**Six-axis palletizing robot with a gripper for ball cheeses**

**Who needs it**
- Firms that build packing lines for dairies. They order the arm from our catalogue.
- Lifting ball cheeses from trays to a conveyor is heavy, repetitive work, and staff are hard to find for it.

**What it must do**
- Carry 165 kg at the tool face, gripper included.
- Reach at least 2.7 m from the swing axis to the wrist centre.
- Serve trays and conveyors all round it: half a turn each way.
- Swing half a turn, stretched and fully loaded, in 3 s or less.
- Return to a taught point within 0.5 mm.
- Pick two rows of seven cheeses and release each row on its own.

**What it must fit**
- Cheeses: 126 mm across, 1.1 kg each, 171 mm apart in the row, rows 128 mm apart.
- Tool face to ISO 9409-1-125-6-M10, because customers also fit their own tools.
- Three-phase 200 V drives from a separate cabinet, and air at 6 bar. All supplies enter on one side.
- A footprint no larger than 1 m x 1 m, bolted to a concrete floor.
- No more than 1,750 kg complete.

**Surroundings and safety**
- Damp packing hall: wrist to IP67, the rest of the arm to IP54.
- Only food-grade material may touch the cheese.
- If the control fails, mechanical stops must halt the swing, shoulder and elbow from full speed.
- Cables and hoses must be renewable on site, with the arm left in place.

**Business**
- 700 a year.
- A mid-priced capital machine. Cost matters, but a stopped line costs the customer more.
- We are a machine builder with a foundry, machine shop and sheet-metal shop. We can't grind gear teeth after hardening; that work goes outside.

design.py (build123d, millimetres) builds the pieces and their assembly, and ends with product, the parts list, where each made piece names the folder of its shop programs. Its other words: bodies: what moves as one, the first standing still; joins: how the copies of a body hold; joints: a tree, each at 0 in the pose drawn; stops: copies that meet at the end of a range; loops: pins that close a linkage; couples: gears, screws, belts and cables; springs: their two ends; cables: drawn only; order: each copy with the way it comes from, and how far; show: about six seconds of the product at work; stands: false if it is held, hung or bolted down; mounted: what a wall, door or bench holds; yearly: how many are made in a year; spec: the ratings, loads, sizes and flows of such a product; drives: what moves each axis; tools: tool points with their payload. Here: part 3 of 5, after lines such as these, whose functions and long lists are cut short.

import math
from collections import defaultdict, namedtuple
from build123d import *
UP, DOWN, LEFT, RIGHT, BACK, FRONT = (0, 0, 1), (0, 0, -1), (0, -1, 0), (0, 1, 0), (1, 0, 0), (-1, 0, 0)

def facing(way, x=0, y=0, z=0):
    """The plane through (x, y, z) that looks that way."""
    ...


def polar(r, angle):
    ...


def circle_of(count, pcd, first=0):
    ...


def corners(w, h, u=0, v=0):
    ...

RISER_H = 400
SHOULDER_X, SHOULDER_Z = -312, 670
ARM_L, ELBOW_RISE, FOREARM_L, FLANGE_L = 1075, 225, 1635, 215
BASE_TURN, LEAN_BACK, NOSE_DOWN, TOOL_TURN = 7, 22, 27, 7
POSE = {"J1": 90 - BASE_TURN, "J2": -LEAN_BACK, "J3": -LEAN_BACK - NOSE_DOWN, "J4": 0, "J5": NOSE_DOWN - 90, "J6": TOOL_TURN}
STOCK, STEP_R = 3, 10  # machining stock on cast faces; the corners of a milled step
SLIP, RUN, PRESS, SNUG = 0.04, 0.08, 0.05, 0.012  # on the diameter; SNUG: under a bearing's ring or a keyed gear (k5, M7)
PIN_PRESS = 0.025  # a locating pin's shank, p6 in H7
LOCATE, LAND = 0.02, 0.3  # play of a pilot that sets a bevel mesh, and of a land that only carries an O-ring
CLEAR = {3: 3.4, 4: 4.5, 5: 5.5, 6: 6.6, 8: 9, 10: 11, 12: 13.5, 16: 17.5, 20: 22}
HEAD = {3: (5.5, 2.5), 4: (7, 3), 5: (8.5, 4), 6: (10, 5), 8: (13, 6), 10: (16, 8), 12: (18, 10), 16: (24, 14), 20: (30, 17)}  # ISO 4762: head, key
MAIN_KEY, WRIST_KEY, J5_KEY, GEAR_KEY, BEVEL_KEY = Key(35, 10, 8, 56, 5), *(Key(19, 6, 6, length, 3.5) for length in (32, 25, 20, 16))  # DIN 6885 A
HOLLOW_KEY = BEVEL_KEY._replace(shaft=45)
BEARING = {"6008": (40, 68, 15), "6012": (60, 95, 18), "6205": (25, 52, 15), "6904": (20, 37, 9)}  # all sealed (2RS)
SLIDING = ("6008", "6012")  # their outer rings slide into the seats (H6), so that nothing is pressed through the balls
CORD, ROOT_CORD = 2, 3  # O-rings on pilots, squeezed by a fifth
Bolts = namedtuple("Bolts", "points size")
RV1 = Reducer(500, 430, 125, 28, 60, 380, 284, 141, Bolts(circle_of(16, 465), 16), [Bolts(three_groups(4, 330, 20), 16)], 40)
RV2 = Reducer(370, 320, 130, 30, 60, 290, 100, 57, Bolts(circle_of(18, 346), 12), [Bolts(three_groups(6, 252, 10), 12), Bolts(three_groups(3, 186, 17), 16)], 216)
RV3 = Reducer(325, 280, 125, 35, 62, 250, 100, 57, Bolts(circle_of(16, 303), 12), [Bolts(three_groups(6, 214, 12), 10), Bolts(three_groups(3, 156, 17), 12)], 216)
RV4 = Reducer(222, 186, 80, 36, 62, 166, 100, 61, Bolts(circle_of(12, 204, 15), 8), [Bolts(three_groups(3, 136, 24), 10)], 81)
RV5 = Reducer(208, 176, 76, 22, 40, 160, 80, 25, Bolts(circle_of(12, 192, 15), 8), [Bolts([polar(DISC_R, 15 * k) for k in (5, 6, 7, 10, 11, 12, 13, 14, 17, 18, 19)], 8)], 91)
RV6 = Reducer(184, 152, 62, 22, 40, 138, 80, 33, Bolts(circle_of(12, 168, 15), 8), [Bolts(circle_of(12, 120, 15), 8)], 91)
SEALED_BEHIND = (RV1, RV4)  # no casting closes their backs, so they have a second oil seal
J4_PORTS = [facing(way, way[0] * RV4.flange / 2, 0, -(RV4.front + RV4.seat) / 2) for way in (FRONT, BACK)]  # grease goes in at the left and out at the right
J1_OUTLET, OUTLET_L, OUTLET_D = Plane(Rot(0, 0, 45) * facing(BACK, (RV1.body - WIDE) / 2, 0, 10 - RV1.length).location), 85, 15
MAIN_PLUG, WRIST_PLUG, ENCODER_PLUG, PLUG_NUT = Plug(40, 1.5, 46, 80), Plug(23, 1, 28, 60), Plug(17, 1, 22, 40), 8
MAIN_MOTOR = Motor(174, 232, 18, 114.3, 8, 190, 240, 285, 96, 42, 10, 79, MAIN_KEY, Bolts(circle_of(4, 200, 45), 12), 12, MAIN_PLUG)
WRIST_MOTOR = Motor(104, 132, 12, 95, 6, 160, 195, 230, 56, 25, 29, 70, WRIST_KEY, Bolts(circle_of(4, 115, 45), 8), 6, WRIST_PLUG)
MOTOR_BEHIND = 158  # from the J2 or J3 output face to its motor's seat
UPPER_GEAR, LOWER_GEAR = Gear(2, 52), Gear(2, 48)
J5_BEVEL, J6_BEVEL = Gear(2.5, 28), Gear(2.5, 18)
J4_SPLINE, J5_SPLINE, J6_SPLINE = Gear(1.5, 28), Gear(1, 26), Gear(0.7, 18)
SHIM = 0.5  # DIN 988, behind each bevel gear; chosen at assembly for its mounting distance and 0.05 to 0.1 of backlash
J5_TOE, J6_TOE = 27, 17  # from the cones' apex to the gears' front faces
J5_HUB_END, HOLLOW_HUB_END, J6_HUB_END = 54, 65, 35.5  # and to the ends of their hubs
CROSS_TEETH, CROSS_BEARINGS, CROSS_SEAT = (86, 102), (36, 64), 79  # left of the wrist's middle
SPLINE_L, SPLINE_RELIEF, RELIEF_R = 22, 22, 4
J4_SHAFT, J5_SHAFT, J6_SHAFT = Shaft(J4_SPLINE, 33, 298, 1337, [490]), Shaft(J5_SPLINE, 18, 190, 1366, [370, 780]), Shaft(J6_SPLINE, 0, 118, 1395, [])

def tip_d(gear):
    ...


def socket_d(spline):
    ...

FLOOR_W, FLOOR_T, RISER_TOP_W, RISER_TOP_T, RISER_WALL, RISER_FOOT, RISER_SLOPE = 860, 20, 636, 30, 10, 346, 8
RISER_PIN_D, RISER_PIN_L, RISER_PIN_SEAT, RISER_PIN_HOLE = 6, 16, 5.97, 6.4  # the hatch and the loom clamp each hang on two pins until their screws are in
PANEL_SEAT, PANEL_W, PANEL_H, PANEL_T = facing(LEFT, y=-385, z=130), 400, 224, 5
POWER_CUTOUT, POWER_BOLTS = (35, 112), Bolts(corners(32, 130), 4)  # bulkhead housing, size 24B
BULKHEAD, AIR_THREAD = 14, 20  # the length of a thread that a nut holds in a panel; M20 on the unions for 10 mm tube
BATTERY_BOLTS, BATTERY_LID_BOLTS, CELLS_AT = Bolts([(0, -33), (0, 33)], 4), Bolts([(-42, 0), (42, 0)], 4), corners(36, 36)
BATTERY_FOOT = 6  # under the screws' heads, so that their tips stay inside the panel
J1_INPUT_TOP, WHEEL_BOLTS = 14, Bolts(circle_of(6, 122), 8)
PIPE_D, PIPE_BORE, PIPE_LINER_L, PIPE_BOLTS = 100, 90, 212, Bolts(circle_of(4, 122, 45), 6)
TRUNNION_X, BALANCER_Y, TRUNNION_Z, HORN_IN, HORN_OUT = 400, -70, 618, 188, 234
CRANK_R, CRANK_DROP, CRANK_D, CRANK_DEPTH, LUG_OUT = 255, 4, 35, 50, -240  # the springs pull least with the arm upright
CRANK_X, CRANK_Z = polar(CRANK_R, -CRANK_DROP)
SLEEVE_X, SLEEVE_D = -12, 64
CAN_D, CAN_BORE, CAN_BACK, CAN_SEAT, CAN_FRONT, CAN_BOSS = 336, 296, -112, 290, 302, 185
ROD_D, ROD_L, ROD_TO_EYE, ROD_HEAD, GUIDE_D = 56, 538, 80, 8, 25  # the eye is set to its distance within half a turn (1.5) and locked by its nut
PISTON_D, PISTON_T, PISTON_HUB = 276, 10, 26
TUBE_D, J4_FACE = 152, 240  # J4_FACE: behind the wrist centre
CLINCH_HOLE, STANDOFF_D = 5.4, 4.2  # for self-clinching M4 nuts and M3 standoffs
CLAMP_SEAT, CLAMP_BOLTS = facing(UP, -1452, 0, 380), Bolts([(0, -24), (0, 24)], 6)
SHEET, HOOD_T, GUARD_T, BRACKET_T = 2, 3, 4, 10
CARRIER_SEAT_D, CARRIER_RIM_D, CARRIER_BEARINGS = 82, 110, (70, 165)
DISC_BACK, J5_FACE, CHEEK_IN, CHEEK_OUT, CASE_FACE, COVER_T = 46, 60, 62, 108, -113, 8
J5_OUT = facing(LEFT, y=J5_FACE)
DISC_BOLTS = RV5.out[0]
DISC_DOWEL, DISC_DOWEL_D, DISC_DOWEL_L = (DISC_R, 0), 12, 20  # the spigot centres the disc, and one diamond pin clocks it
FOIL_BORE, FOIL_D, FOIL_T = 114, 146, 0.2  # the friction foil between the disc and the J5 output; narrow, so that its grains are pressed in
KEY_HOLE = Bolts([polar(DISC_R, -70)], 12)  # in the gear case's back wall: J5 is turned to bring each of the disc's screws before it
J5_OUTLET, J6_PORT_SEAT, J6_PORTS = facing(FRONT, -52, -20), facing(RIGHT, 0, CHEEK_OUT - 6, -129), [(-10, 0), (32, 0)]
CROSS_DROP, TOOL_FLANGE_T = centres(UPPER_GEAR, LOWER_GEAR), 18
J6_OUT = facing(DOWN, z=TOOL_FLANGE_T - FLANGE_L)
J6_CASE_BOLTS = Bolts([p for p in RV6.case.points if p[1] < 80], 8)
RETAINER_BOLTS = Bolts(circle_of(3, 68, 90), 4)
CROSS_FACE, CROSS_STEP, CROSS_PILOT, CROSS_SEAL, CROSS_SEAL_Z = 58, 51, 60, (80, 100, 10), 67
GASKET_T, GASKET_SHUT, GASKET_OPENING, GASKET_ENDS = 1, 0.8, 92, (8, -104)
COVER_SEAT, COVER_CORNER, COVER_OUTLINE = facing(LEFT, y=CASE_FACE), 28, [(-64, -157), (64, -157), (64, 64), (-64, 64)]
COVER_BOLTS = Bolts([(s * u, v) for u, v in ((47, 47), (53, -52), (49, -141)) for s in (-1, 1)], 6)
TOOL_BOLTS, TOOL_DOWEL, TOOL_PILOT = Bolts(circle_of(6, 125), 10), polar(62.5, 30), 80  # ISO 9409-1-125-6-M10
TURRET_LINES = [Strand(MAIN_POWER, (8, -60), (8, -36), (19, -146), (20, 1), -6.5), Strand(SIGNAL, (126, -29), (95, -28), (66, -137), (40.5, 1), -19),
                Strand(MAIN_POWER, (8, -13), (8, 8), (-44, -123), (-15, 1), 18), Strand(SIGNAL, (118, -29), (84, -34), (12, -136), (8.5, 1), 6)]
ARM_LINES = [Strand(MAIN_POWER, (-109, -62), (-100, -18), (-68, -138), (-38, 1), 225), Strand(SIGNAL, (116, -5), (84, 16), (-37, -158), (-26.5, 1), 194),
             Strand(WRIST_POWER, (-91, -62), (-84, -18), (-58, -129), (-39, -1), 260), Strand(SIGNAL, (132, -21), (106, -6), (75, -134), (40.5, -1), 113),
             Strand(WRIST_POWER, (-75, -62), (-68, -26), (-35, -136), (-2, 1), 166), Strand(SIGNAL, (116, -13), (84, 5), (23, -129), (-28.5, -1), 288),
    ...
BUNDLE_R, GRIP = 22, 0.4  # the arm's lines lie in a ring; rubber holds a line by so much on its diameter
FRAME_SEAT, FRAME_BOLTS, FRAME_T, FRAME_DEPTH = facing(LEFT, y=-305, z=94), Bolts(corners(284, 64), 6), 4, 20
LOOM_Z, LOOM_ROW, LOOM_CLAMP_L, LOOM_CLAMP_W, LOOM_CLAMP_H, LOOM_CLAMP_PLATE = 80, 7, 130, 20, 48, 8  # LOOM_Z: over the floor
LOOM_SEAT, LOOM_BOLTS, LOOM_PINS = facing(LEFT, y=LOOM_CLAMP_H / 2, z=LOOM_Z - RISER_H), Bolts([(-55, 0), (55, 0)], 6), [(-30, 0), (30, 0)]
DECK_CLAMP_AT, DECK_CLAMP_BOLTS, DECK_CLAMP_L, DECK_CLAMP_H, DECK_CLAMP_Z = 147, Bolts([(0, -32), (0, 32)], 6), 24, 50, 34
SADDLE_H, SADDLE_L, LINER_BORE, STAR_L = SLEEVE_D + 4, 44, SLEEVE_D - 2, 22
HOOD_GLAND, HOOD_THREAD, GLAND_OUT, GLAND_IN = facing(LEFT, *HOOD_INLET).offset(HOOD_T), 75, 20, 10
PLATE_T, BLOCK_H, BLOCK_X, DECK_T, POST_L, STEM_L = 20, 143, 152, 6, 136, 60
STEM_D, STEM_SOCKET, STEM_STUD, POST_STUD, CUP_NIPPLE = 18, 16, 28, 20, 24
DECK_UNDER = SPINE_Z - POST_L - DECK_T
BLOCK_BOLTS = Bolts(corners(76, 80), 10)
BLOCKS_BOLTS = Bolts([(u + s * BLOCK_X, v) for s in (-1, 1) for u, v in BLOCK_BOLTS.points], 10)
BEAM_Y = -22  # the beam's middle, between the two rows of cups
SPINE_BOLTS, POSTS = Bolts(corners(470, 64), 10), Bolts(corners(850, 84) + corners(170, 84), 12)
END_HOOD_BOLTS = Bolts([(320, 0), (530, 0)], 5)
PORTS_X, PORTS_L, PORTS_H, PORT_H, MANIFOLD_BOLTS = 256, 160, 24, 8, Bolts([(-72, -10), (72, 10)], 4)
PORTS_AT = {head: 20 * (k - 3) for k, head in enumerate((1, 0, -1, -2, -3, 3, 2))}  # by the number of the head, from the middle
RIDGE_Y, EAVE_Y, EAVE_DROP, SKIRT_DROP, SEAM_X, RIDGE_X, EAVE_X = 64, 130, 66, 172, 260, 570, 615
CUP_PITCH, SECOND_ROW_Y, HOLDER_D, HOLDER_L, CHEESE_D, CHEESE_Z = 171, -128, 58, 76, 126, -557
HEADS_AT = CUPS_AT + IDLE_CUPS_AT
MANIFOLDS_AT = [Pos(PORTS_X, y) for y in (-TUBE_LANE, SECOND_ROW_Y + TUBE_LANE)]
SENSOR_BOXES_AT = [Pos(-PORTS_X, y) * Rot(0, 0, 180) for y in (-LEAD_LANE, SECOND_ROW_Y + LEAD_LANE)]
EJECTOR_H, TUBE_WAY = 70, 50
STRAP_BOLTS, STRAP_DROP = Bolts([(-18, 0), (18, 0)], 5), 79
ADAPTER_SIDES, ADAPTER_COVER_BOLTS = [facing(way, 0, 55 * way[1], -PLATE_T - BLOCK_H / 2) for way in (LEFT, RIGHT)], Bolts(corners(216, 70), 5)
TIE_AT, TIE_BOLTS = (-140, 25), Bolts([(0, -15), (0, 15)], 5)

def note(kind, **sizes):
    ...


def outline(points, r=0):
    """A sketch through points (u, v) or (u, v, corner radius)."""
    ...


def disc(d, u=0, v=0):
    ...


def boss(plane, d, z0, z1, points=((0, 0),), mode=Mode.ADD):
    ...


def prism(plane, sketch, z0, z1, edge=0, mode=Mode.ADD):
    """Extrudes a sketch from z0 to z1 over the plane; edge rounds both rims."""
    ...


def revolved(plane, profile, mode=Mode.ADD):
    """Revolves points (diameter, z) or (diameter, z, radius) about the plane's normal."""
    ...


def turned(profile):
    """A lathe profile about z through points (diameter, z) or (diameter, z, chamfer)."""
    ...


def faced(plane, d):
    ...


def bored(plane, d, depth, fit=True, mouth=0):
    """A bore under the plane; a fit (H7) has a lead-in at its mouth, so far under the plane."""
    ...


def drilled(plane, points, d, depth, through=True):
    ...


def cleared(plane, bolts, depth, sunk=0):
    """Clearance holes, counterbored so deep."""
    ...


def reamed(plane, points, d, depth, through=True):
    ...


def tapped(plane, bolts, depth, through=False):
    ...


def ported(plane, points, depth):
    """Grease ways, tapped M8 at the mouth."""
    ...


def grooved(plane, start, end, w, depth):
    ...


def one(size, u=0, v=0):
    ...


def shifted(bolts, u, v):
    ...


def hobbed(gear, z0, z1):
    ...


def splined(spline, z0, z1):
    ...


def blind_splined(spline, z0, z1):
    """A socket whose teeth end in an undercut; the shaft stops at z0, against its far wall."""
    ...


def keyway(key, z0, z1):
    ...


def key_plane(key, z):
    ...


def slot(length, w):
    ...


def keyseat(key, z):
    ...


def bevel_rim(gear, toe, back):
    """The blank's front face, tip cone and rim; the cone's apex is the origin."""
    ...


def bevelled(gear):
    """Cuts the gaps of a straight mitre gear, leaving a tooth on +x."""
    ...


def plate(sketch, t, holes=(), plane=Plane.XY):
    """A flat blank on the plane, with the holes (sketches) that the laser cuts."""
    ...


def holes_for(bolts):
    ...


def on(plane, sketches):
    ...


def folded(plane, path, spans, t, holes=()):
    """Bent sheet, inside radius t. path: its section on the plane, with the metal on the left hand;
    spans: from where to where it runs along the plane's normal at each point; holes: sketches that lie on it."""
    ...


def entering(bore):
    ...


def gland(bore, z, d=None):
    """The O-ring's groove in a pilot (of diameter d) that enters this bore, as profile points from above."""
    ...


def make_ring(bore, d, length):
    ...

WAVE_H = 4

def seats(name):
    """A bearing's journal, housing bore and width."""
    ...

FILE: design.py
J6_BEARING, NEEDLE_CAGE, CAGE_Z = J6_HUB_END + SHIM, (20, 26, 17), 95  # the J6 pinion's two bearings stand 63 apart, and its mesh 21 before them
NEEDLE_JOURNAL, NEEDLE_BORE, CAGE_FLOAT = NEEDLE_CAGE[0] - 0.01, NEEDLE_CAGE[1] + 0.02, 0.3  # h6 and G6
CLIP_Z = CARRIER_BEARINGS[1] + BEARING["6008"][2]
STUB_END, HOLLOW_HUB_D = J6_TOE + 0.5, 58
BEVEL_KEY_Z, HOLLOW_KEY_Z = STUB_END + 1 + BEVEL_KEY.length / 2, HOLLOW_HUB_END - 1 - HOLLOW_KEY.length / 2
HOLLOW_SCREW = facing(FRONT, -HOLLOW_KEY.shaft / 2, 0, HOLLOW_KEY_Z)  # where the set screw bears


def bevel_stub(shoulder):
    """The seat of a J6 bevel gear, as profile points from the shaft's end."""
    d = BEVEL_KEY.shaft + SNUG
    return [(0, STUB_END), (d, STUB_END, 0.5), (d, shoulder)]


def make_j5_bevel_shaft():
    d, (_, seat, w), end, bore = seats("6008")[0], seats("6904"), J5_SHAFT.start + SPLINE_L, socket_d(J5_SPLINE)
    cage, stub, collar, front = CAGE_Z + NEEDLE_CAGE[2] + CAGE_FLOAT, HOLLOW_KEY.shaft + SNUG, HOLLOW_HUB_END + SHIM, CARRIER_BEARINGS[0]
    with BuildPart() as part:
        turned([(stub, J6_BEARING - 1, 0.6), (stub, collar), (54, collar, 0.3), (54, front - 1, 0.3), (46, front - 1), (46, front), (d, front),
                (d, CLIP_Z), (37.5, CLIP_Z), (37.5, CLIP_Z + 1.85), (d, CLIP_Z + 1.85), (d, end, 1),  # groove for DIN 471 40
                (bore, end, 0.5), (bore, cage), (NEEDLE_BORE, cage), (NEEDLE_BORE, CAGE_Z - 2), (27, CAGE_Z - 2.5), (27, J6_BEARING + w + 1), (32, J6_BEARING + w + 1),
                (32, J6_BEARING + w), (seat, J6_BEARING + w), (seat, J6_BEARING - 1, 0.5)])
        keyseat(HOLLOW_KEY, HOLLOW_KEY_Z)
        blind_splined(J5_SPLINE, J5_SHAFT.start, end)
    return part.part


def make_j6_bevel_shaft():
    """The gear clamps the ball bearing against its body, whose other shoulder keeps the needle cage on the raceways."""
    (d, _, w), end, bore, cage = seats("6904"), J6_SHAFT.start + SPLINE_L, socket_d(J6_SPLINE), CAGE_Z - CAGE_FLOAT
    with BuildPart() as part:
        turned([*bevel_stub(J6_BEARING + 0.5), (d, J6_BEARING + 1), (d, J6_BEARING + w), (24, J6_BEARING + w, 0.3), (24, cage, 0.3), (NEEDLE_JOURNAL, cage),
                (NEEDLE_JOURNAL, end, 0.6), (bore, end, 0.5), (bore, J6_SHAFT.start - 5), (0, J6_SHAFT.start - 5)])
        tapped(facing(DOWN, z=STUB_END), one(6), 12)
        keyseat(BEVEL_KEY, BEVEL_KEY_Z)
        blind_splined(J6_SPLINE, J6_SHAFT.start, end)
    return part.part


CROSS_KEY, CROSS_GLAND = 90, CROSS_STEP + 3.4


def make_cross_shaft():
    """Its collar lies between the two bearings."""
    (d, _, w), (inner, outer), seat, end = seats("6205"), CROSS_BEARINGS, GEAR_KEY.shaft + SNUG, CROSS_TEETH[1] - 0.5
    with BuildPart() as part:
        turned([*bevel_stub(inner), (d, inner, 0.6), (d, inner + w), (31, inner + w, 0.3), (31, outer, 0.3), (d, outer), (d, CROSS_SEAT - 0.5, 0.6),
                (seat, CROSS_SEAT - 0.5), (seat, end, 0.5), (0, end)])
        for face in (facing(DOWN, z=STUB_END), facing(UP, z=end)):
            tapped(face, one(6), 12)
        keyseat(BEVEL_KEY, BEVEL_KEY_Z)
        keyseat(GEAR_KEY, CROSS_KEY)
    return part.part


def make_cross_sleeve():
    """An O-ring seals it in the wrist body. The gear case's lip seal runs on its outside, at the speed of J5."""
    seat, d, pilot, nose = seats("6205")[1], CROSS_SEAL[0], CROSS_PILOT - LOCATE, CROSS_BEARINGS[0] - 2
    with BuildPart() as part:
        turned([(49, nose), (pilot, nose, 1.5), (pilot, CROSS_STEP), (d - LAND, CROSS_STEP, 0.5), *gland(d, CROSS_GLAND, d - LAND)[::-1], (d - LAND, CROSS_FACE + 1),
                (d, CROSS_FACE + 2), (d, CROSS_SEAT - 2), (d - 1.5, CROSS_SEAT), (seat, CROSS_SEAT, 0.6), (seat, CROSS_BEARINGS[0]), (49, CROSS_BEARINGS[0])])
        cleared(facing(UP, z=CROSS_SEAT), RETAINER_BOLTS, CROSS_SEAT - CROSS_STEP)
    return part.part


def make_cross_gear(gear):
    z0, z1 = CROSS_TEETH
    with BuildPart() as part:
        turned([(GEAR_KEY.shaft, CROSS_SEAT, 0.5), (31, CROSS_SEAT, 0.3), (31, z0, 1.5), (tip_d(gear), z0), (tip_d(gear), z1), (GEAR_KEY.shaft, z1, 0.3)])
        keyway(GEAR_KEY, CROSS_SEAT, z1)
        hobbed(gear, z0, z1)
    return part.part


def make_upper_gear():
    return make_cross_gear(UPPER_GEAR)


def make_lower_gear():
    return make_cross_gear(LOWER_GEAR)


def tilt_body():
    side, foot = facing(LEFT), J6_OUT.origin.Z + RV6.seat
    with BuildPart() as part:
        revolved(facing(RIGHT), [(0, CHEEK_IN), (226, CHEEK_IN, 6), (226, CHEEK_OUT, 5), (0, CHEEK_OUT)])  # right cheek
        prism(side, outline([(-104, -25), (-66, -150), (66, -150), (104, -25)], 10), -CHEEK_OUT + 6, -CHEEK_IN - 1, edge=6)
        revolved(Plane.XY, [(0, foot - STOCK), (202, foot - STOCK), (202, -136, 6), (90, -97, 10), (0, -97)])  # J6 seat
        revolved(facing(LEFT, z=-CROSS_DROP), [(0, -38), (64, -38, 12), (64, 70), (0, 70)])  # bevel box
        prism(side, outline([(u, v - STOCK * (v < 0)) for u, v in COVER_OUTLINE], COVER_CORNER), CHEEK_IN, STOCK - CASE_FACE)  # gear case
        revolved(J5_OUT, [(0, 0), (RV5.body - 6, 0), (RV5.body - 6, -RV5.front - STOCK), (RV5.flange - 4, -RV5.front - STOCK), (RV5.flange - 4, -60), (0, -60)], Mode.SUBTRACT)
        for gear, v in ((UPPER_GEAR, 0), (LOWER_GEAR, -CROSS_DROP)):
            boss(COVER_SEAT, tip_d(gear) - 2, -31, 10, [(0, v)], Mode.SUBTRACT)
        revolved(side, [(0, 55), (78, 55), (78, CROSS_SEAL_Z + STOCK), (94, CROSS_SEAL_Z + STOCK), (94, 100), (0, 100)], Mode.SUBTRACT)
        boss(side, 44, 0, 100, [(0, -CROSS_DROP)], Mode.SUBTRACT)
        revolved(Plane.XY, [(0, -170), (RV6.body - 6, -170), (RV6.body - 6, foot + 20), (54, foot + 20), (54, -98, 4), (0, -98)], Mode.SUBTRACT)
        for (x, _), length, y in zip(J6_PORTS, (60, 20), (40, 50)):  # grease comes in at the bevels and leaves at the reducer's rim
            prism(Plane.XY, outline(corners(18, length, x, y), 6), foot + 15, J6_PORT_SEAT.origin.Z + 6, mode=Mode.SUBTRACT)
    return part.part


def make_tilt_housing():
    cheek, foot, lower = facing(RIGHT, y=CHEEK_OUT), J6_OUT.offset(-RV6.seat), facing(LEFT, 0, CASE_FACE, -CROSS_DROP)
    step, seat, room = CHEEK_OUT - J5_FACE - RV5.front, seats("6205")[1], -CASE_FACE - CROSS_SEAT
    with BuildPart() as part:
        add(tilt_body())
        faced(facing(LEFT, 0, CASE_FACE, -48), 250)
        bored(COVER_SEAT, tip_d(UPPER_GEAR) + 4, room, fit=False)
        bored(lower, tip_d(LOWER_GEAR) + 4, room, fit=False)
        bored(lower, 49, 100, fit=False, mouth=room)
        bored(COVER_SEAT, CROSS_SEAL[1], -CASE_FACE - CROSS_SEAL_Z, mouth=room)
        bored(COVER_SEAT, CROSS_SEAL[0] + 4, 52, fit=False, mouth=-CASE_FACE - CROSS_SEAL_Z)
        bored(lower, seat, -CASE_FACE - CROSS_BEARINGS[0], mouth=room)
        tapped(COVER_SEAT, COVER_BOLTS, 12)
        tapped(lower.offset(-room), RETAINER_BOLTS, 8)
        tapped(COVER_SEAT.offset(-room), KEY_HOLE, CROSS_SEAT - CHEEK_IN, through=True)
        ported(J6_PORT_SEAT, J6_PORTS, 44)
        bored(cheek, RV5.flange + 2, step, fit=False)
        bored(cheek, RV5.body, CHEEK_OUT - CHEEK_IN + 0.5, mouth=step)
        tapped(cheek.offset(-step), RV5.case, 13)
        faced(foot, 270)
        bored(foot, RV6.body, RV6.length - RV6.seat + 1)
        tapped(foot, J6_CASE_BOLTS, 15)
    return part.part


def make_bearing_retainer():
    """It holds a cross shaft's bearings in against the thrust of its bevel."""
    with BuildPart() as part:
        plate(disc(80), SHEET, [disc(45), *holes_for(RETAINER_BOLTS)])
    return part.part


def make_wrist_gasket():
    top, bottom = GASKET_ENDS
    opening = Pos(0, (top + bottom) / 2) * Rot(0, 0, 90) * slot(top - bottom + GASKET_OPENING, GASKET_OPENING)
    with BuildPart() as part:
        plate(outline(COVER_OUTLINE, COVER_CORNER), GASKET_T, [opening, *holes_for(COVER_BOLTS)])
    return part.part


def make_wrist_cover():
    with BuildPart() as part:
        plate(outline(COVER_OUTLINE, COVER_CORNER), COVER_T)
        cleared(facing(UP, z=COVER_T), COVER_BOLTS, COVER_T)
        tapped(facing(UP, z=COVER_T), Bolts(COVER_PORTS, 8), COVER_T, through=True)
        grooved(facing(UP, z=COVER_T), *COVER_SEAM, 2.5, 1)
    return part.part


# The wrist has three grease rooms, each with its own nipple and outlet plug: J5, the gear case and J6. All take the same grease,
# and the bearings that part them seal nothing against the outside.
J5_CAP_T, J5_CAP_PORT, COVER_PORTS, COVER_SEAM = 42, (30, 0), [(0, -131), (-36, 16), (36, 16)], [(u, -42) for u in (-67, 67)]


def make_j5_cap():
    floor, top = RV5.length - RV5.seat + 1, J5_CAP_T + 5
    with BuildPart() as part:
        turned([(0, floor), (RV5.body, floor), (RV5.body, 0, 0.6), (RV5.flange, 0, 0.5), (RV5.flange, J5_CAP_T, 1), (170, J5_CAP_T), (150, top), (0, top)])
        cleared(facing(UP, z=J5_CAP_T), RV5.case, J5_CAP_T)
        tapped(facing(UP, z=top), one(8, *J5_CAP_PORT), top - floor, through=True)
    return part.part


def make_tool_flange():
    """The web between its two recesses keeps the reducer's grease in."""
    top, recess = facing(UP, z=TOOL_FLANGE_T), TOOL_FLANGE_T - 8
    with BuildPart() as part:
        turned([(0, 6), (RV6.spigot, 6), (RV6.spigot, 0, 0.6), (160, 0, 1), (160, TOOL_FLANGE_T, 1), (TOOL_PILOT, TOOL_FLANGE_T, 0.6), (TOOL_PILOT, recess), (0, recess)])
        cleared(top, RV6.out[0], TOOL_FLANGE_T, sunk=9)
        tapped(top, TOOL_BOLTS, TOOL_FLANGE_T, through=True)
        reamed(top, [TOOL_DOWEL], 10, TOOL_FLANGE_T)
    return part.part


# ================================================================ gripper
def make_centring_ring():
    with BuildPart() as part:
        turned([(60, 0, 0.5), (TOOL_PILOT - SLIP, 0, 1), (TOOL_PILOT - SLIP, 13.7, 1), (60, 13.7, 0.5)])
    return part.part


def make_adapter_plate():
    top = facing(UP, z=PLATE_T)
    half = [(210, -60, 6), (210, 60, 6), (85, 60, 20), (45, 92, 40), (-45, 92, 40), (-85, 60, 20)]
    with BuildPart() as part:
        plate(outline(half + [(-u, -v, r) for u, v, r in half]), PLATE_T)
        bored(top, TOOL_PILOT, 6)
        cleared(top, TOOL_BOLTS, PLATE_T)
        cleared(top, BLOCKS_BOLTS, PLATE_T, sunk=11)
        tapped(top, shifted(TIE_BOLTS, *TIE_AT), 10)
        reamed(top, [(TOOL_DOWEL[0], -TOOL_DOWEL[1])], 9.97, PLATE_T)
    return part.part


BLOCK_END = [(52, 8), (49, 8), (49, 39), (52, 39), (52, 55)]
BLOCK_HALF = [(u, -v) for u, v in BLOCK_END[::-1]] + BLOCK_END + [(36, 55), (36, 52), (-36, 52), (-36, 55)]
BLOCK_SECTION, BLOCK_HOLLOW = [(s * u, s * v) for s in (1, -1) for u, v in BLOCK_HALF], corners(56, 88)


def make_spacer_block():
    with BuildPart() as part:
        prism(Plane.XY, outline(BLOCK_SECTION), 0, BLOCK_H)
        prism(Plane.XY, outline(BLOCK_HOLLOW), 0, BLOCK_H, mode=Mode.SUBTRACT)
        for end in (facing(UP, z=BLOCK_H), facing(DOWN)):
            tapped(end, BLOCK_BOLTS, 24)
        for side in ADAPTER_SIDES:
            tapped(Plane(Pos(BLOCK_X, 0, PLATE_T + BLOCK_H) * side.location), Bolts([p for p in ADAPTER_COVER_BOLTS.points if p[0] < 0], 5), 10)
    return part.part


def make_adapter_side(*holes):
    """Its notch clears the heads of the tool flange's screws."""
    h = BLOCK_H / 2 - 0.5
    half = [(116, -h), (116, h), (42, h), (42, h - 11)]
    with BuildPart() as part:
        plate(outline(half + [(-u, v) for u, v in half[::-1]], 2), SHEET, [*holes, *holes_for(ADAPTER_COVER_BOLTS)])
    return part.part


def make_gland_cover():
    return make_adapter_side(disc(32.5))


def make_adapter_cover():
    return make_adapter_side()


def make_conduit_tie():
    with BuildPart() as part:
        plate(outline(corners(30, 138, 0, 44), 4), HOOD_T, [Pos(0, 100) * slot(18, 6), *holes_for(TIE_BOLTS)])
    return part.part


def make_carrier_plate():
    with BuildPart() as part:
        plate(outline(corners(560, 144), 6), PLATE_T, [disc(TUBE_WAY)])
        cleared(facing(DOWN), BLOCKS_BOLTS, PLATE_T, sunk=11)
        cleared(facing(DOWN), shifted(SPINE_BOLTS, 0, -BEAM_Y), PLATE_T)
    return part.part


def make_spine():
    top = facing(UP, z=PLATE_T)
    with BuildPart() as part:
        plate(outline(corners(1100, 120), 6), PLATE_T, [disc(TUBE_WAY, 0, -BEAM_Y)])
        tapped(top, SPINE_BOLTS, PLATE_T, through=True)
        tapped(top, POSTS, PLATE_T, through=True)
        tapped(top, Bolts([(s * u, v) for s in (-1, 1) for u, v in END_HOOD_BOLTS.points], 5), 12)
    return part.part


HOOD_PATH = [(EAVE_Y, -SKIRT_DROP), (EAVE_Y, -EAVE_DROP), (RIDGE_Y, 0), (-RIDGE_Y, 0), (-EAVE_Y, -EAVE_DROP), (-EAVE_Y, -SKIRT_DROP)]
STRAP_SEATS = [facing(way, x, way[1] * EAVE_Y, -STRAP_DROP) for x in (-SEAM_X, SEAM_X) for way in (LEFT, RIGHT)]


def strap_holes():
    return [hole for seat in STRAP_SEATS for hole in on(seat, holes_for(STRAP_BOLTS))]


def make_middle_hood():
    with BuildPart() as part:
        folded(facing(BACK), HOOD_PATH, [(1 - SEAM_X, SEAM_X - 1)] * 6, SHEET, [disc(TUBE_WAY, 0, -BEAM_Y), *holes_for(SPINE_BOLTS), *strap_holes()])
    return part.part


def make_end_hood():
    spans = [(SEAM_X + 1, x) for x in (EAVE_X, EAVE_X, RIDGE_X, RIDGE_X, EAVE_X, EAVE_X)]
    with BuildPart() as part:
        folded(facing(BACK), HOOD_PATH, spans, SHEET, holes_for(END_HOOD_BOLTS) + strap_holes())
    return part.part


def make_hood_hip():
    ridge, eave = RIDGE_Y - 1, EAVE_Y - SHEET - 0.7
    with BuildPart() as part:
        folded(facing(LEFT), [(EAVE_X, -SKIRT_DROP), (EAVE_X, -EAVE_DROP - 2), (RIDGE_X, -SHEET - 0.3)], [(-eave, eave), (-eave, eave), (-ridge, ridge)], SHEET)
    return part.part


def make_seam_strap():
    with BuildPart() as part:
        plate(outline(corners(60, 20), 3), PANEL_T)
        tapped(facing(UP, z=PANEL_T), STRAP_BOLTS, PANEL_T, through=True)
    return part.part


def stud_end(bore, length):
    """An M12 stud with its relief, under z = 0."""
    note("threaded", size=12, z0=-length, z1=-4)
    return [(bore, -length), (12, -length, 1.2), (12, -4), (9.4, -4), (9.4, 0)]


def make_post():
    with BuildPart() as part:
        turned([*stud_end(0, POST_STUD), (25, 0, 0.5), (25, POST_L, 0.5), (0, POST_L)])
        tapped(facing(UP, z=POST_L), one(12), 22)
        drilled(facing(BACK, 12.5, 0, 95), [(0, 0)], 6, 25)  # for a tommy bar
    return part.part


def make_deck():
    holes = holes_for(Bolts(shifted(POSTS, 0, BEAM_Y).points + HEADS_AT, 12)) + [Pos(x, 66) * slot(280, 36) for x in (-360, 0, 360)]
    with BuildPart() as part:
        plate(outline(corners(1160, 250, 0, BEAM_Y), 10), DECK_T, holes)
        for place in MANIFOLDS_AT + SENSOR_BOXES_AT:
            tapped(Plane(place).offset(DECK_T), MANIFOLD_BOLTS, DECK_T, through=True)
    return part.part


def make_stem():
    """Its shank enters the holder, so that the stud takes no bending."""
    length = STEM_L + STEM_SOCKET
    with BuildPart() as part:
        turned([*stud_end(6, STEM_STUD), (STEM_D - 0.15, 0, 0.5), (STEM_D - 0.15, length, 0.5), (6, length)])
        tapped(facing(UP, z=length), one(12), 22)
    return part.part


STEM_TAP = STEM_SOCKET + STEM_STUD + 3


def make_cup_holder():
    with BuildPart() as part:
        turned([(10.25, -HOLDER_L), (HOLDER_D, -HOLDER_L, 2), (HOLDER_D, 0, 2), (STEM_D, 0, 0.6), (STEM_D, -STEM_SOCKET), (10.25, -STEM_SOCKET)])
        tapped(facing(UP), one(12), STEM_TAP)
        tapped(facing(DOWN, z=-HOLDER_L), one(12), CUP_NIPPLE + 3)
    return part.part


# ================================================================ bought parts
SPIGOT_SEAL = 2.4  # before a reducer's output face


def make_o_ring(bore, cord=CORD):
    with BuildPart() as part:
        Torus((bore - 0.6 * cord) / 2, cord / 2)
    return part.part


def make_friction_foil():
    with BuildPart() as part:
        plate(disc(FOIL_D), FOIL_T, [disc(FOIL_BORE), *holes_for(DISC_BOLTS), disc(DISC_DOWEL_D + 0.4, *DISC_DOWEL)])
    return part.part


def make_mitre_gear(gear, key, front, hub, end):
    """front: its profile from the bore over the teeth."""
    with BuildPart() as part:
        turned([*front, (hub, front[-1][1]), (hub, end, 0.5), (key.shaft, end, 0.5)])
        bevelled(gear)
        keyway(key, front[0][1], end)
    return part.part


def make_j5_bevel_gear():
    return make_mitre_gear(J5_BEVEL, J5_KEY, [(J5_KEY.shaft, J5_TOE, 0.3), *bevel_rim(J5_BEVEL, J5_TOE, 44)], 32, J5_HUB_END)


def make_hollow_bevel_gear():
    """The first J6 gear turns in its recess."""
    with BuildPart() as part:
        add(make_mitre_gear(J5_BEVEL, HOLLOW_KEY, [(HOLLOW_KEY.shaft, 32), (50, 32), (50, J5_TOE), *bevel_rim(J5_BEVEL, J5_TOE, 44)], HOLLOW_HUB_D, HOLLOW_HUB_END))
        boss(HOLLOW_SCREW, 5, -1, 8, mode=Mode.SUBTRACT)
    return part.part


def make_j6_bevel_gear():
    return make_mitre_gear(J6_BEVEL, BEVEL_KEY, [(BEVEL_KEY.shaft, J6_TOE, 0.3), *bevel_rim(J6_BEVEL, J6_TOE, 31)], 32, J6_HUB_END)


def main_bearing(reducer):
    """Bore, outside, width, and where the two rings begin."""
    depth = (reducer.body - reducer.carrier) // 3
    return reducer.carrier - depth, reducer.carrier + depth + 1, reducer.length // 8, [-round(reducer.length * f) for f in (0.3, 0.92)]


def make_reducer_case(r):
    (_, outside, width, places), body = main_bearing(r), entering(r.body)
    with BuildPart() as part:
        turned([(r.carrier + 1, -8), (outside, -8), (outside, -2), (body, -2, 1), (body, -r.front), (r.flange, -r.front, 1), (r.flange, -r.seat, 1),
                (body, -r.seat), *gland(r.body, -r.seat - 8), (body, -r.length, 1), (r.carrier + 1, -r.length)])
        for z in places:
            boss(Plane.XY, outside, z, z + width, mode=Mode.SUBTRACT)
        if r in SEALED_BEHIND:
            boss(Plane.XY, outside, -r.length, 6 - r.length, mode=Mode.SUBTRACT)
        cleared(facing(UP, z=-r.front), r.case, r.seat - r.front)
        if r is RV1:
            drilled(J1_OUTLET, [(0, 0)], 6, (r.body - r.carrier) / 2)
            tapped(J1_OUTLET, one(12), 11)
        if r is RV4:
            for port in J4_PORTS:
                ported(port, [(0, 0)], (r.flange - r.carrier) / 2)
    return part.part


def make_main_bearing(r):
    return make_ring(*main_bearing(r)[:3])


def make_oil_seal(r):
    return make_ring(r.carrier, main_bearing(r)[1], 6)


def make_reducer_output(r):
    bore, _, width, places = main_bearing(r)
    races = [p for z in places for p in ((r.carrier, z + width + 0.05), (bore - 0.1, z + width + 0.05), (bore - 0.1, z - 0.05), (r.carrier, z - 0.05))]
    floor = [(PIPE_D, -r.length), (PIPE_D, -107.5), (PIPE_D + 3, -105), (r.bore, -105)] if r is RV1 else [(r.bore, -r.length, 1)]
    planets = [] if r in (RV2, RV3) else [(r.bore, -30.1), (r.bore + 7.1, -30.1), (r.bore + 7.1, -19.9), (r.bore, -19.9)]
    with BuildPart() as part:
        turned([(r.bore, 5), (entering(r.spigot), 5, 0.6), *gland(r.spigot, SPIGOT_SEAL), (entering(r.spigot), 0), (r.carrier, 0), *races,
                (r.carrier, -r.length), *floor, *planets])
        for bolts in r.out:
            if r is RV1:
                cleared(Plane.XY, bolts, r.length)
            else:
                boss(Plane.XY, bolts.size, -2 * bolts.size, 0, bolts.points, Mode.SUBTRACT)
        if r is RV5:
            reamed(Plane.XY, [DISC_DOWEL], DISC_DOWEL_D, DISC_DOWEL_L / 2 + 1, through=False)
    return part.part


def sun(r):
    """The input's gear as profile points from below; the teeth inside a bought reducer are not drawn."""
    return [(r.bore - 1, -30), (r.bore + 7, -30), (r.bore + 7, -20), (r.bore - 1, -20)]


def make_j1_input():
    with BuildPart() as part:
        turned([(104, -100), (140, -100), *sun(RV1), (140 - SLIP, 6), (140 - SLIP, J1_INPUT_TOP, 0.6), (104, J1_INPUT_TOP)])
        boss(Plane.XY, 8, J1_INPUT_TOP - 16, J1_INPUT_TOP, WHEEL_BOLTS.points, Mode.SUBTRACT)
    return part.part


MAIN_INPUT_END = -10


def make_main_input():
    """It comes loose with the reducer. A draw bolt clamps it against the motor shaft's collar, where friction alone holds twice the peak torque."""
    mouth, floor, hole = MAIN_MOTOR.collar - MOTOR_BEHIND, MAIN_MOTOR.shaft + 1 - MOTOR_BEHIND, CLEAR[MAIN_MOTOR.draw]
    with BuildPart() as part:
        turned([(hole, floor), (MAIN_KEY.shaft, floor), (MAIN_KEY.shaft, mouth, 0.5), (56, mouth), (56, MAIN_INPUT_END, 2), (hole, MAIN_INPUT_END)])
        keyway(MAIN_KEY, mouth, floor)
    return part.part


def make_j4_input():
    with BuildPart() as part:
        turned([(socket_d(J4_SPLINE), -RV4.length), (60, -RV4.length), *sun(RV4), (60, -4), (socket_d(J4_SPLINE), -4)])
        splined(J4_SPLINE, -RV4.length, J4_FACE - J4_SHAFT.start)
    return part.part


J5_INPUT_END, J6_INPUT_END = J5_FACE - J5_TOE - 0.5, J6_OUT.origin.Z + CROSS_DROP + STUB_END
J5_KEY_Z, J6_KEY_Z = J5_INPUT_END - 1 - J5_KEY.length / 2, J6_INPUT_END + 1 + BEVEL_KEY.length / 2


def make_j5_input():
    step, d = J5_FACE - J5_HUB_END - SHIM, J5_KEY.shaft + SNUG
    with BuildPart() as part:
        turned([(0, -56), (24, -56), *sun(RV5), (24, step), (d, step), (d, J5_INPUT_END, 0.5), (6, J5_INPUT_END), (6, J5_INPUT_END - 12), (0, J5_INPUT_END - 12)])
        keyseat(J5_KEY, J5_KEY_Z)
    return part.part


def make_j6_input():
    step, d = J6_OUT.origin.Z + CROSS_DROP + J6_HUB_END + SHIM, BEVEL_KEY.shaft + SNUG
    with BuildPart() as part:
        turned([(0, J6_INPUT_END + 12), (6, J6_INPUT_END + 12), (6, J6_INPUT_END), (d, J6_INPUT_END, 0.5), (d, step), (24, step), *sun(RV6), (24, -8), (0, -8)])
        keyseat(BEVEL_KEY, J6_KEY_Z)
    return part.part


def motor_section(m):
    """A square with its corners cut back for the screws."""
    a = m.square / 2
    b = (math.hypot(*m.bolts.points[0]) - HEAD[m.bolts.size][0] / 2 - 2) * math.sqrt(2) - a
    return outline([(a, -b), (a, b), (b, a), (-b, a), (-a, b), (-a, -b), (-b, -a), (b, -a)])


def motor_bearings(m):
    return [4, m.stator - 18]


def make_motor_stator(m):
    with BuildPart() as part:
        prism(Plane.XY, outline(corners(m.square, m.square)), 0, m.plate)
        boss(Plane.XY, m.corner, 0, m.plate, mode=Mode.INTERSECT)
        prism(Plane.XY, motor_section(m), m.plate, m.stator)
        turned([(0, 0), (m.pilot - SLIP, 0), *gland(m.pilot, -m.pilot_h / 2), (m.pilot - SLIP, -m.pilot_h, 0.5), (0, -m.pilot_h)])
        boss(Plane.XY, m.journal + 1, -m.pilot_h, m.stator, mode=Mode.SUBTRACT)
        boss(Plane.XY, m.rotor + 2, 24, m.stator - 24, mode=Mode.SUBTRACT)
        for z in motor_bearings(m):
            boss(Plane.XY, m.rotor - 6, z, z + 14, mode=Mode.SUBTRACT)
        cleared(facing(UP, z=m.plate), m.bolts, m.plate)
    return part.part


def make_motor_bearing(m):
    return make_ring(m.journal + 0.06, m.rotor - 6, 14)


def make_motor_rotor(m):
    d, deep = m.key.shaft - 0.02, 2 * m.draw + 2 - m.shaft
    with BuildPart() as part:
        turned([(0, deep), (m.draw, deep), (m.draw, -m.shaft), (d, -m.shaft, 0.6), (d, -m.collar), (m.journal, -m.collar), (m.journal, 24.2), (m.rotor, 24.2),
                (m.rotor, m.stator - 24.2), (m.journal, m.stator - 24.2), (m.journal, m.stator + 10), (m.rotor, m.stator + 10), (m.rotor, m.stator + 16),  # brake disc
                (12, m.stator + 16), (12, m.brake + 12), (0, m.brake + 12)])
        keyseat(m.key, -(m.collar + m.shaft) / 2)
    return part.part


def power_socket(m):
    """It stands beside the brake and looks backward, so that fingers go round the plug's nut."""
    return facing(UP, 0, (m.square + m.plug.d) / 2 + 4, m.brake)


def encoder_socket(m):
    """The wrist motors stand too close together for a socket at the side."""
    return facing(UP, z=m.encoder + 12) if m is WRIST_MOTOR else Plane(Rot(0, 0, -45) * facing(FRONT, -66, 0, m.brake + 20).location)


def make_plug(plug):
    with BuildPart() as part:
        turned([(0, 0), (plug.thread, 0), (plug.thread, -PLUG_NUT), (plug.d, -PLUG_NUT, 0.5), (plug.d, PLUG_NUT, 0.5), (plug.d - 3, PLUG_NUT),
                (plug.d - 3, plug.length - 2 * PLUG_NUT), (0.6 * plug.d, plug.length - PLUG_NUT), (0, plug.length - PLUG_NUT)])
    return part.part


def make_motor_brake(m):
    with BuildPart() as part:
        prism(Plane.XY, motor_section(m), m.stator, m.brake)
        boss(Plane.XY, m.rotor + 2, m.stator, m.stator + 16.3, mode=Mode.SUBTRACT)
        boss(Plane.XY, 13, m.stator, m.brake, mode=Mode.SUBTRACT)
        boss(power_socket(m), m.plug.thread, m.stator - m.brake, 0)  # keyed power and brake socket
        prism(power_socket(m), outline(corners(m.plug.thread - 4, m.plug.d * 0.7, 0, -m.plug.d * 0.35)), m.stator - m.brake, -PLUG_NUT - 4)
    return part.part


def make_motor_encoder(m):
    with BuildPart() as part:
        revolved(Plane.XY, [(13, m.brake), (m.square * 0.6, m.brake), (m.square * 0.58, m.encoder, 6), (0, m.encoder), (0, m.brake + 13), (13, m.brake + 13)])
        boss(encoder_socket(m), ENCODER_PLUG.thread, -20, 0)  # keyed socket
    return part.part


def raceway(name, play):
    # Where a bearing's two rings meet. The balls are a ridge on the inner ring
    d, outside, w = BEARING[name]
    land = d + 0.32 * (outside - d) + play
    balls = [(land, 0.3 * w - play / 2), (land + w / 2, 0.3 * w - play / 2), (land + w / 2, 0.7 * w + play / 2), (land, 0.7 * w + play / 2)]
    return [(land, 0), *balls, (land, w)]

def make_inner_ring(name):
    d, _, w = BEARING[name]
    with BuildPart() as part:
        turned([(d, w, 0.5), (d, 0, 0.5), *raceway(name, 0)])
    return part.part


def make_outer_ring(name):
    bore, d, w = BEARING[name]
    with BuildPart() as part:
        turned([(d, w, 0.5), (d, 0, 0.5), *raceway(name, 0.08)])
        for z in (0, w):  # the seals lie under the faces
            boss(Plane.XY, d - (d - bore) / 4, z - 0.3, z + 0.3, mode=Mode.SUBTRACT)
    return part.part


def hexagon(across):
    return outline(circle_of(6, across / math.cos(math.radians(30))))


def make_screw(size, length):
    head, key = HEAD[size]
    with BuildPart() as part:
        turned([(0, -length), (size, -length, min(0.6, size / 8)), (size, 0), (head, 0), (head, size, size / 10), (0, size)])
        prism(Plane.XY, hexagon(key), 0.45 * size, size, mode=Mode.SUBTRACT)
    return part.part


def make_hex_bolt(size, length, across, head):
    with BuildPart() as part:
        turned([(0, -length), (size, -length, 0.6), (size, 0), (0, 0)])
        prism(Plane.XY, hexagon(across), 0, head)
    return part.part


def make_set_screw(size):
    with BuildPart() as part:
        turned([(0, -size), (size, -size, 0.6), (size, 0), (0, 0)])
        prism(Plane.XY, hexagon(size / 2), -0.4 * size, 0, mode=Mode.SUBTRACT)
    return part.part


def make_key(key):
    with BuildPart() as part:
        prism(Plane.XY, slot(key.length - 0.1, key.w - 0.02), 0, key.h)
    return part.part


def make_dowel(d, length):
    with BuildPart() as part:
        turned([(0, 0), (d, 0, d / 10), (d, length, d / 10), (0, length)])
    return part.part


def make_diamond_pin(d, length):
    """Its head bears on two lands only, and is free along x."""
    head = d - 0.05
    with BuildPart() as part:
        turned([(0, 0), (d + PIN_PRESS, 0, d / 10), (d + PIN_PRESS, length / 2), (head, length / 2), (head, length, d / 10), (0, length)])
        relief = outline([(d / 10, -d / 2), (d, -d / 2), (d, d / 2), (d / 10, d / 2), (d / 3, 0)])
        for turn in (0, 180):
            prism(Plane.XY, Rot(0, 0, turn) * relief, length / 2, length, mode=Mode.SUBTRACT)
    return part.part


def make_grease_plug():
    with BuildPart() as part:
        turned([(0, -8), (8, -8, 0.5), (8, 0), (12, 0), (12, 4, 0.5), (0, 4)])
        prism(Plane.XY, hexagon(4), 0, 4, mode=Mode.SUBTRACT)
    return part.part


def make_outlet_pipe():
    with BuildPart() as part:
        turned([(0, -9), (12, -9, 0.6), (12, 0), (OUTLET_D, 0), (OUTLET_D, OUTLET_L), (0, OUTLET_L)])
        prism(Plane.XY, hexagon(17), OUTLET_L - 12, OUTLET_L)
        ported(facing(UP, z=OUTLET_L), [(0, 0)], OUTLET_L + 9)
    return part.part


def make_clinch_nut():
    with BuildPart() as part:
        turned([(4, -0.9), (CLINCH_HOLE, -0.9), (CLINCH_HOLE, 0), (7.9, 0), (7.9, 2), (4, 2)])
    return part.part


def make_circlip():
    with BuildPart() as part:
        add(make_ring(37.5, 46, 1.75))
        prism(Plane.XY, outline(corners(12, 6, 21)), 0, 2, mode=Mode.SUBTRACT)
    return part.part


def make_wave_spring():
    """Four waves, 7 high when free; it is drawn 0.1 into the faces that it presses."""
    t, rise = 0.8, (WAVE_H - 0.6) / 2
    strips = [Rot(0, 0, a) * Plane.XZ.location * outline(corners(4.5, t, 45, WAVE_H / 2 + polar(rise, 4 * a)[1])) for a in range(5, 356, 5)]
    with BuildPart() as part:
        loft(strips)
    return part.part


def make_nut(size, across, t):
    with BuildPart() as part:
        prism(Plane.XY, hexagon(across), 0, t)
        boss(Plane.XY, size, 0, t, mode=Mode.SUBTRACT)
    return part.part


def make_rod_end():
    with BuildPart() as part:
        boss(facing(LEFT), 82, -12.5, 12.5)
        turned([(0, -140), (36, -140, 1.5), (36, -56), (24, -46), (24, -30), (0, -30)])
        boss(facing(LEFT), CRANK_D, -13, 13, mode=Mode.SUBTRACT)
    return part.part


def make_fitting(thread, length, d, height, bore=0):
    """A round part with a threaded stud: socket, air fitting, nipple, bumper."""
    with BuildPart() as part:
        turned([(bore, -length), (thread, -length, 0.5), (thread, 0), (d, 0), (d, height * 0.45), (d * 0.88, height * 0.5), (d * 0.88, height, d / 25), (bore, height)])
    return part.part


def make_grommet(hole, t):
    with BuildPart() as part:
        turned([(hole - 6, 2, 1), (hole + 4, 2, 1), (hole + 4, 0), (hole, 0), (hole, -t), (hole + 3, -t), (hole, -t - 3), (hole - 6, -t - 3, 1)])
    return part.part


def line_holes(lines, z0, z1, spot=lambda line: polar(BUNDLE_R, line.lies)):
    for line in lines:
        boss(Plane.XY, line.kind[0] - GRIP, z0, z1, [spot(line)], Mode.SUBTRACT)


def make_entry_frame():
    with BuildPart() as part:
        plate(outline(corners(300, 104), 8), FRAME_T, holes_for(FRAME_BOLTS))
        prism(Plane.XY, outline(corners(252, 94), 12), -FRAME_DEPTH, 0)
        line_holes(TURRET_LINES + ARM_LINES, -FRAME_DEPTH, FRAME_T, lambda line: line.held)
    return part.part


def make_loom_clamp():
    """Its two screws pass the bridge and draw the tapped plate at its far side on to both rows of lines."""
    with BuildPart() as part:
        prism(Plane.XY, outline(corners(LOOM_CLAMP_L, LOOM_CLAMP_W), 3), 0, LOOM_CLAMP_H)
        boss(Plane.XY, LOOM_BOLTS.size, 0, LOOM_CLAMP_H, LOOM_BOLTS.points, Mode.SUBTRACT)
        boss(Plane.XY, CLEAR[LOOM_BOLTS.size], 0, LOOM_CLAMP_H - LOOM_CLAMP_PLATE, LOOM_BOLTS.points, Mode.SUBTRACT)
        boss(Plane.XY, RISER_PIN_HOLE, 0, RISER_PIN_L - RISER_WALL + 1, LOOM_PINS, Mode.SUBTRACT)
        for line in TURRET_LINES + ARM_LINES:
            across, row = line.low
            boss(facing(RIGHT, across, 0, LOOM_CLAMP_H / 2 - row * LOOM_ROW), line.kind[0] - GRIP, -LOOM_CLAMP_W, LOOM_CLAMP_W, mode=Mode.SUBTRACT)
    return part.part


def make_deck_clamp():
    with BuildPart() as part:
        add(make_block(DECK_CLAMP_L, 76, DECK_CLAMP_H, DECK_CLAMP_BOLTS))
        for line in TURRET_LINES:
            boss(facing(BACK, 0, line.lies, DECK_CLAMP_Z), line.kind[0] - GRIP, -DECK_CLAMP_L, DECK_CLAMP_L, mode=Mode.SUBTRACT)
    return part.part


def make_cable_star():
    with BuildPart() as part:
        boss(Plane.XY, LINER_BORE + 1, 0, STAR_L)
        line_holes(ARM_LINES, 0, STAR_L)
    return part.part


def make_hood_gland():
    """z runs into the hood. The sleeve ends in its outer collar."""
    with BuildPart() as part:
        turned([(0, -8), (SLEEVE_D, -8), (SLEEVE_D, -GLAND_OUT, 1), (SLEEVE_D + 8, -GLAND_OUT, 1), (SLEEVE_D + 8, -2), (HOOD_THREAD + 6, -2), (HOOD_THREAD + 6, 0),
                (HOOD_THREAD, 0), (HOOD_THREAD, GLAND_IN, 0.5), (0, GLAND_IN)])
        line_holes(ARM_LINES, -GLAND_OUT, GLAND_IN)
    return part.part


def make_power_socket():
    with BuildPart() as part:
        plate(outline(corners(44, 140), 4), 4, holes_for(POWER_BOLTS))
        prism(Plane.XY, outline(corners(57, 120), 12), 0, 62, edge=6)
        prism(Plane.XY, outline(corners(33, 110), 3), -BULKHEAD, 0)  # contact insert
    return part.part


def make_battery_case():
    with BuildPart() as part:
        prism(Plane.XY, outline(corners(98, 80), 8), 0, 65)
        boss(Plane.XY, 34.6, 3, 65, CELLS_AT, Mode.SUBTRACT)
        cleared(facing(UP, z=65), BATTERY_BOLTS, 65, sunk=65 - BATTERY_FOOT)
        boss(Plane.XY, 4, 51, 65, BATTERY_LID_BOLTS.points, Mode.SUBTRACT)
    return part.part


def make_battery_lid():
    with BuildPart() as part:
        plate(outline(corners(98, 80), 8), 5, holes_for(BATTERY_LID_BOLTS))
    return part.part


def make_cell():
    with BuildPart() as part:
        turned([(0, 0), (34.2, 0, 1), (34.2, 60, 1), (9, 60), (9, 61.5), (0, 61.5)])
    return part.part


def make_block(length, width, height, bolts):
    with BuildPart() as part:
        prism(Plane.XY, outline(corners(length, width), 3), 0, height)
        cleared(facing(UP, z=height), bolts, height)
    return part.part


def make_hose_clamp():
    with BuildPart() as part:
        add(make_block(46, 66, 50, CLAMP_BOLTS))
        boss(facing(BACK, z=25), 31, -25, 25, mode=Mode.SUBTRACT)
    return part.part


def make_port_block(branch, feed):
    """A row's distributor: seven ports on top for lines of the kind branch, and one in its end for the feed."""
    with BuildPart() as part:
        add(make_block(PORTS_L, 30, PORTS_H, MANIFOLD_BOLTS))
        for plane, kind, points in ((facing(UP, z=PORTS_H), branch, [(x, 0) for x in PORTS_AT.values()]), (facing(FRONT, -PORTS_L / 2, 0, PORTS_H / 2), feed, [(0, 0)])):
            boss(plane, kind[0] + 7, 0, PORT_H, points)
            boss(plane, kind[0], 0, PORT_H, points, Mode.SUBTRACT)
    return part.part


CUP_Z = DECK_UNDER - STEM_L - HOLDER_L


def make_idle_suction_cup():
    with BuildPart() as part:
        turned([(5, CUP_NIPPLE), (12, CUP_NIPPLE, 0.5), (12, 0), (52, 0), (57, -8), (52, -16), (57, -24), (56, -29), (78, -37), (78, -40), (72, -40), (40, -29), (40, -4), (5, -4)])
    return part.part


def make_suction_cup():
    """The same cup, its bellows drawn together by the vacuum and its lip lying on the cheese."""
    with BuildPart() as part:
        turned([(5, CUP_NIPPLE), (12, CUP_NIPPLE, 0.5), (12, 0), (50, 0), (56, -4), (50, -8), (58, -14), (72, -21), (72, -24), (5, -24)])
        with Locations((0, 0, CHEESE_Z - CUP_Z)):
            Sphere(CHEESE_D / 2, mode=Mode.SUBTRACT)
        boss(Plane.XY, 40, -24, -4, mode=Mode.SUBTRACT)
    return part.part


def make_cheese():
    with BuildPart() as part:
        Sphere(CHEESE_D / 2)
    return part.part


# ================================================================ the links' frames in the pose
FLIP = Rot(180, 0, 0)
TURRET = Pos(0, 0, RISER_H)
BASE = TURRET * Rot(0, 0, BASE_TURN)
ARM = TURRET * Pos(SHOULDER_X, 0, SHOULDER_Z) * Rot(0, LEAN_BACK, 0)
ELBOW = ARM * Pos(0, 0, ARM_L) * Rot(0, POSE["J3"], 0)
WRIST = ELBOW * Pos(-FOREARM_L, 0, ELBOW_RISE)
TILT = WRIST * Rot(0, NOSE_DOWN, 0)
TOOL = TILT * Pos(0, 0, -FLANGE_L) * Rot(0, 0, TOOL_TURN)
TRUNNION, CRANK = TURRET * Pos(TRUNNION_X, BALANCER_Y, TRUNNION_Z), ARM * Pos(CRANK_X, BALANCER_Y, CRANK_Z)
PULL = CRANK.position - TRUNNION.position
CAN = TRUNNION * Rot(0, math.degrees(math.atan2(PULL.X, PULL.Z)), 0)
ROD_Z = PULL.length - ROD_TO_EYE - ROD_L
SPRING_Z = ROD_Z + PISTON_T
SPRING_L = CAN_SEAT - SPRING_Z


def at(frame, plane=Plane.XY, z=0, turn=0):
    """A place over a plane of a link."""
    return frame * plane.location * Pos(0, 0, z) * Rot(0, 0, turn)


def lift(place, z):
    return place * Pos(0, 0, z)


def point(place, x=0, y=0, z=0):
    return [round(v, 4) for v in (place * Pos(x, y, z)).position]


def axis(place, sign=1):
    return [round(sign * v, 8) for v in Plane(place).z_dir]


def meshing(wheel, pinion, toward, wheel_turn=0):
    """How far the pinion is turned to mesh, where it lies at the angle toward from the wheel."""
    return toward + 180 + 180 / pinion.teeth + (toward - wheel_turn) * wheel.teeth / pinion.teeth


# ================================================================ copies, bodies and order of assembly
PLACES, BODIES, JOINS = defaultdict(list), defaultdict(list), []


def copy_of(piece, body, place):
    PLACES[piece].append(place)
    BODIES[body].append(last(piece))
    return last(piece)


def last(piece):
    return f"{piece}-{len(PLACES[piece])}"


def put(piece, body, *places, sign=1, travel=150, way=None, join=None):
    """One step: copies come in along their own z, from above (sign 1) or below. join: (piece, kind), to its last copy."""
    names = [copy_of(piece, body, place) for place in places]
    if join:
        JOINS.extend([name, last(join[0]), join[1]] for name in names)
    return {"put": names, "from": way or axis(places[0], sign), "travel": travel}


def unit(parts, way, travel=200):
    return {"put": [copy_of(*part) for part in parts], "from": way, "travel": travel}


def group(name, steps, way, travel=250):
    return [{"group": name, "steps": steps}, {"put": ["@" + name], "from": way, "travel": travel}]


def spread(place, points):
    return [place * Pos(*p) for p in points]


def screws(body, place, bolts, length, travel=0):
    return put(f"Screw M{bolts.size}x{length}", body, *spread(place, bolts.points), travel=travel or length + 5)


def screws_from_beside(body, place, bolts, length, ways=None):
    """Under an overhang each screw is brought over its hole from outside."""
    steps = []
    for p, way in zip(bolts.points, ways or bolts.points):
        moves = [Vector(0, 0, length + 2), Vector(way).normalized() * 300]
        steps.append({"put": screws(body, place, one(bolts.size, *p), length)["put"], "path": [list(Vector(point(place, *m)) - place.position) for m in moves]})
    return steps


def o_ring(piece, body, *places):
    return {"put": [copy_of(piece, body, place) for place in places], "in_place": "opened"}


def grease_ports(body, place, ports):
    """A nipple to fill by, and a plug that is taken out meanwhile."""
    inlet, *outlets = spread(place, ports)
    return [put("Grease nipple", body, inlet, travel=12), put("Grease plug", body, *outlets, travel=12)]


def bulkhead(piece, size, body, *places):
    """Through a panel, with a nut behind."""
    return [put(piece, body, *places, travel=20), put(f"Lock nut M{size}", body, *(lift(place, -PANEL_T) * FLIP for place in places), travel=20)]


def draw_bolt(body, place, size=6):
    """The washer and screw that hold a gear on its shaft's end."""
    t, length = {6: (2, 12), 12: (4, 25)}[size]
    return [put(f"Washer M{size}", body, place, travel=10), screws(body, lift(place, t), one(size), length)]


def key_in(piece, key, body, shaft, z):
    return put(piece, body, at(shaft, key_plane(key, z)), travel=20)


def j6_bevel_on(shaft, body, place):
    """place: the cone's apex, with z along the shaft."""
    return [put("Shim 19", body, lift(place, J6_HUB_END), sign=-1), key_in("Bevel key", BEVEL_KEY, body, place, BEVEL_KEY_Z),
            put("J6 bevel gear", body, place, sign=-1, join=(shaft, "press")), *draw_bolt(body, lift(place, J6_TOE) * FLIP)]


def bearing(name, place, inner, outer, sign=1, travel=200):
    """inner, outer: the body of each ring, and the copy that it sits on or in."""
    step = unit([(f"Inner ring {name}", inner[0], place), (f"Outer ring {name}", outer[0], place)], axis(place, sign), travel)
    JOINS.extend([ring, seat[1], "press"] for ring, seat in zip(step["put"], (inner,) if name in SLIDING else (inner, outer)))
    return step


def reducer(name, r, case, output, *drive):
    """case, output: (body, place); drive: the input's (piece, body, place), if it comes built in."""
    body, place = case
    parts = [(f"{name} reducer case", *case), (f"{name} reducer output", *output), *drive, (f"{name} oil seal", body, lift(place, -8))]
    parts += [(f"{name} main bearing", body, lift(place, z)) for z in main_bearing(r)[3]]
    if r in SEALED_BEHIND:
        parts.append((f"{name} oil seal", body, lift(place, -r.length)))
    return [unit(parts, axis(place)), o_ring(f"{name} O-ring", body, lift(place, -r.seat - 8)), o_ring(f"Spigot O-ring {r.spigot}", output[0], lift(output[1], SPIGOT_SEAL))]


def motor(name, m, place, body, rotor, turn=0, cages=None):
    parts = [(f"{name} motor {part}", body, place) for part in ("stator", "brake", "encoder")] + [(f"{name} motor rotor", rotor, place * Rot(0, 0, turn))]
    parts += [(f"{name} motor bearing", cages or body, lift(place, z)) for z in motor_bearings(m)]
    return [unit(parts, axis(place)), o_ring(f"{name} motor O-ring", body, lift(place, -m.pilot_h / 2)),
            key_in(f"{name} motor key", m.key, rotor, place * Rot(0, 0, turn), -(m.collar + m.shaft) / 2)]


def mounted_motor(name, steps, m, place, body):
    return [*group(name, steps, axis(place), 300), screws(body, lift(place, m.plate), m.bolts, 30 if m is MAIN_MOTOR else 25, 300),
            put("Main motor plug" if m is MAIN_MOTOR else "Wrist motor plug", body, at(place, power_socket(m)), travel=30),
            put("Encoder plug", body, at(place, encoder_socket(m)), travel=30)]


def input_motor(joint, place, body):
    """The J2 or J3 motor goes in with the reducer's input gear bolted to its shaft."""
    rotor, gear = f"{joint} rotor", lift(place, -MOTOR_BEHIND) * FLIP
    bench = [*motor("Main", MAIN_MOTOR, place, body, rotor), put(f"{joint} reducer input", rotor, gear), screws(rotor, lift(gear, MAIN_INPUT_END), one(MAIN_MOTOR.draw), 90)]
    return mounted_motor(f"{joint} motor", bench, MAIN_MOTOR, place, body)
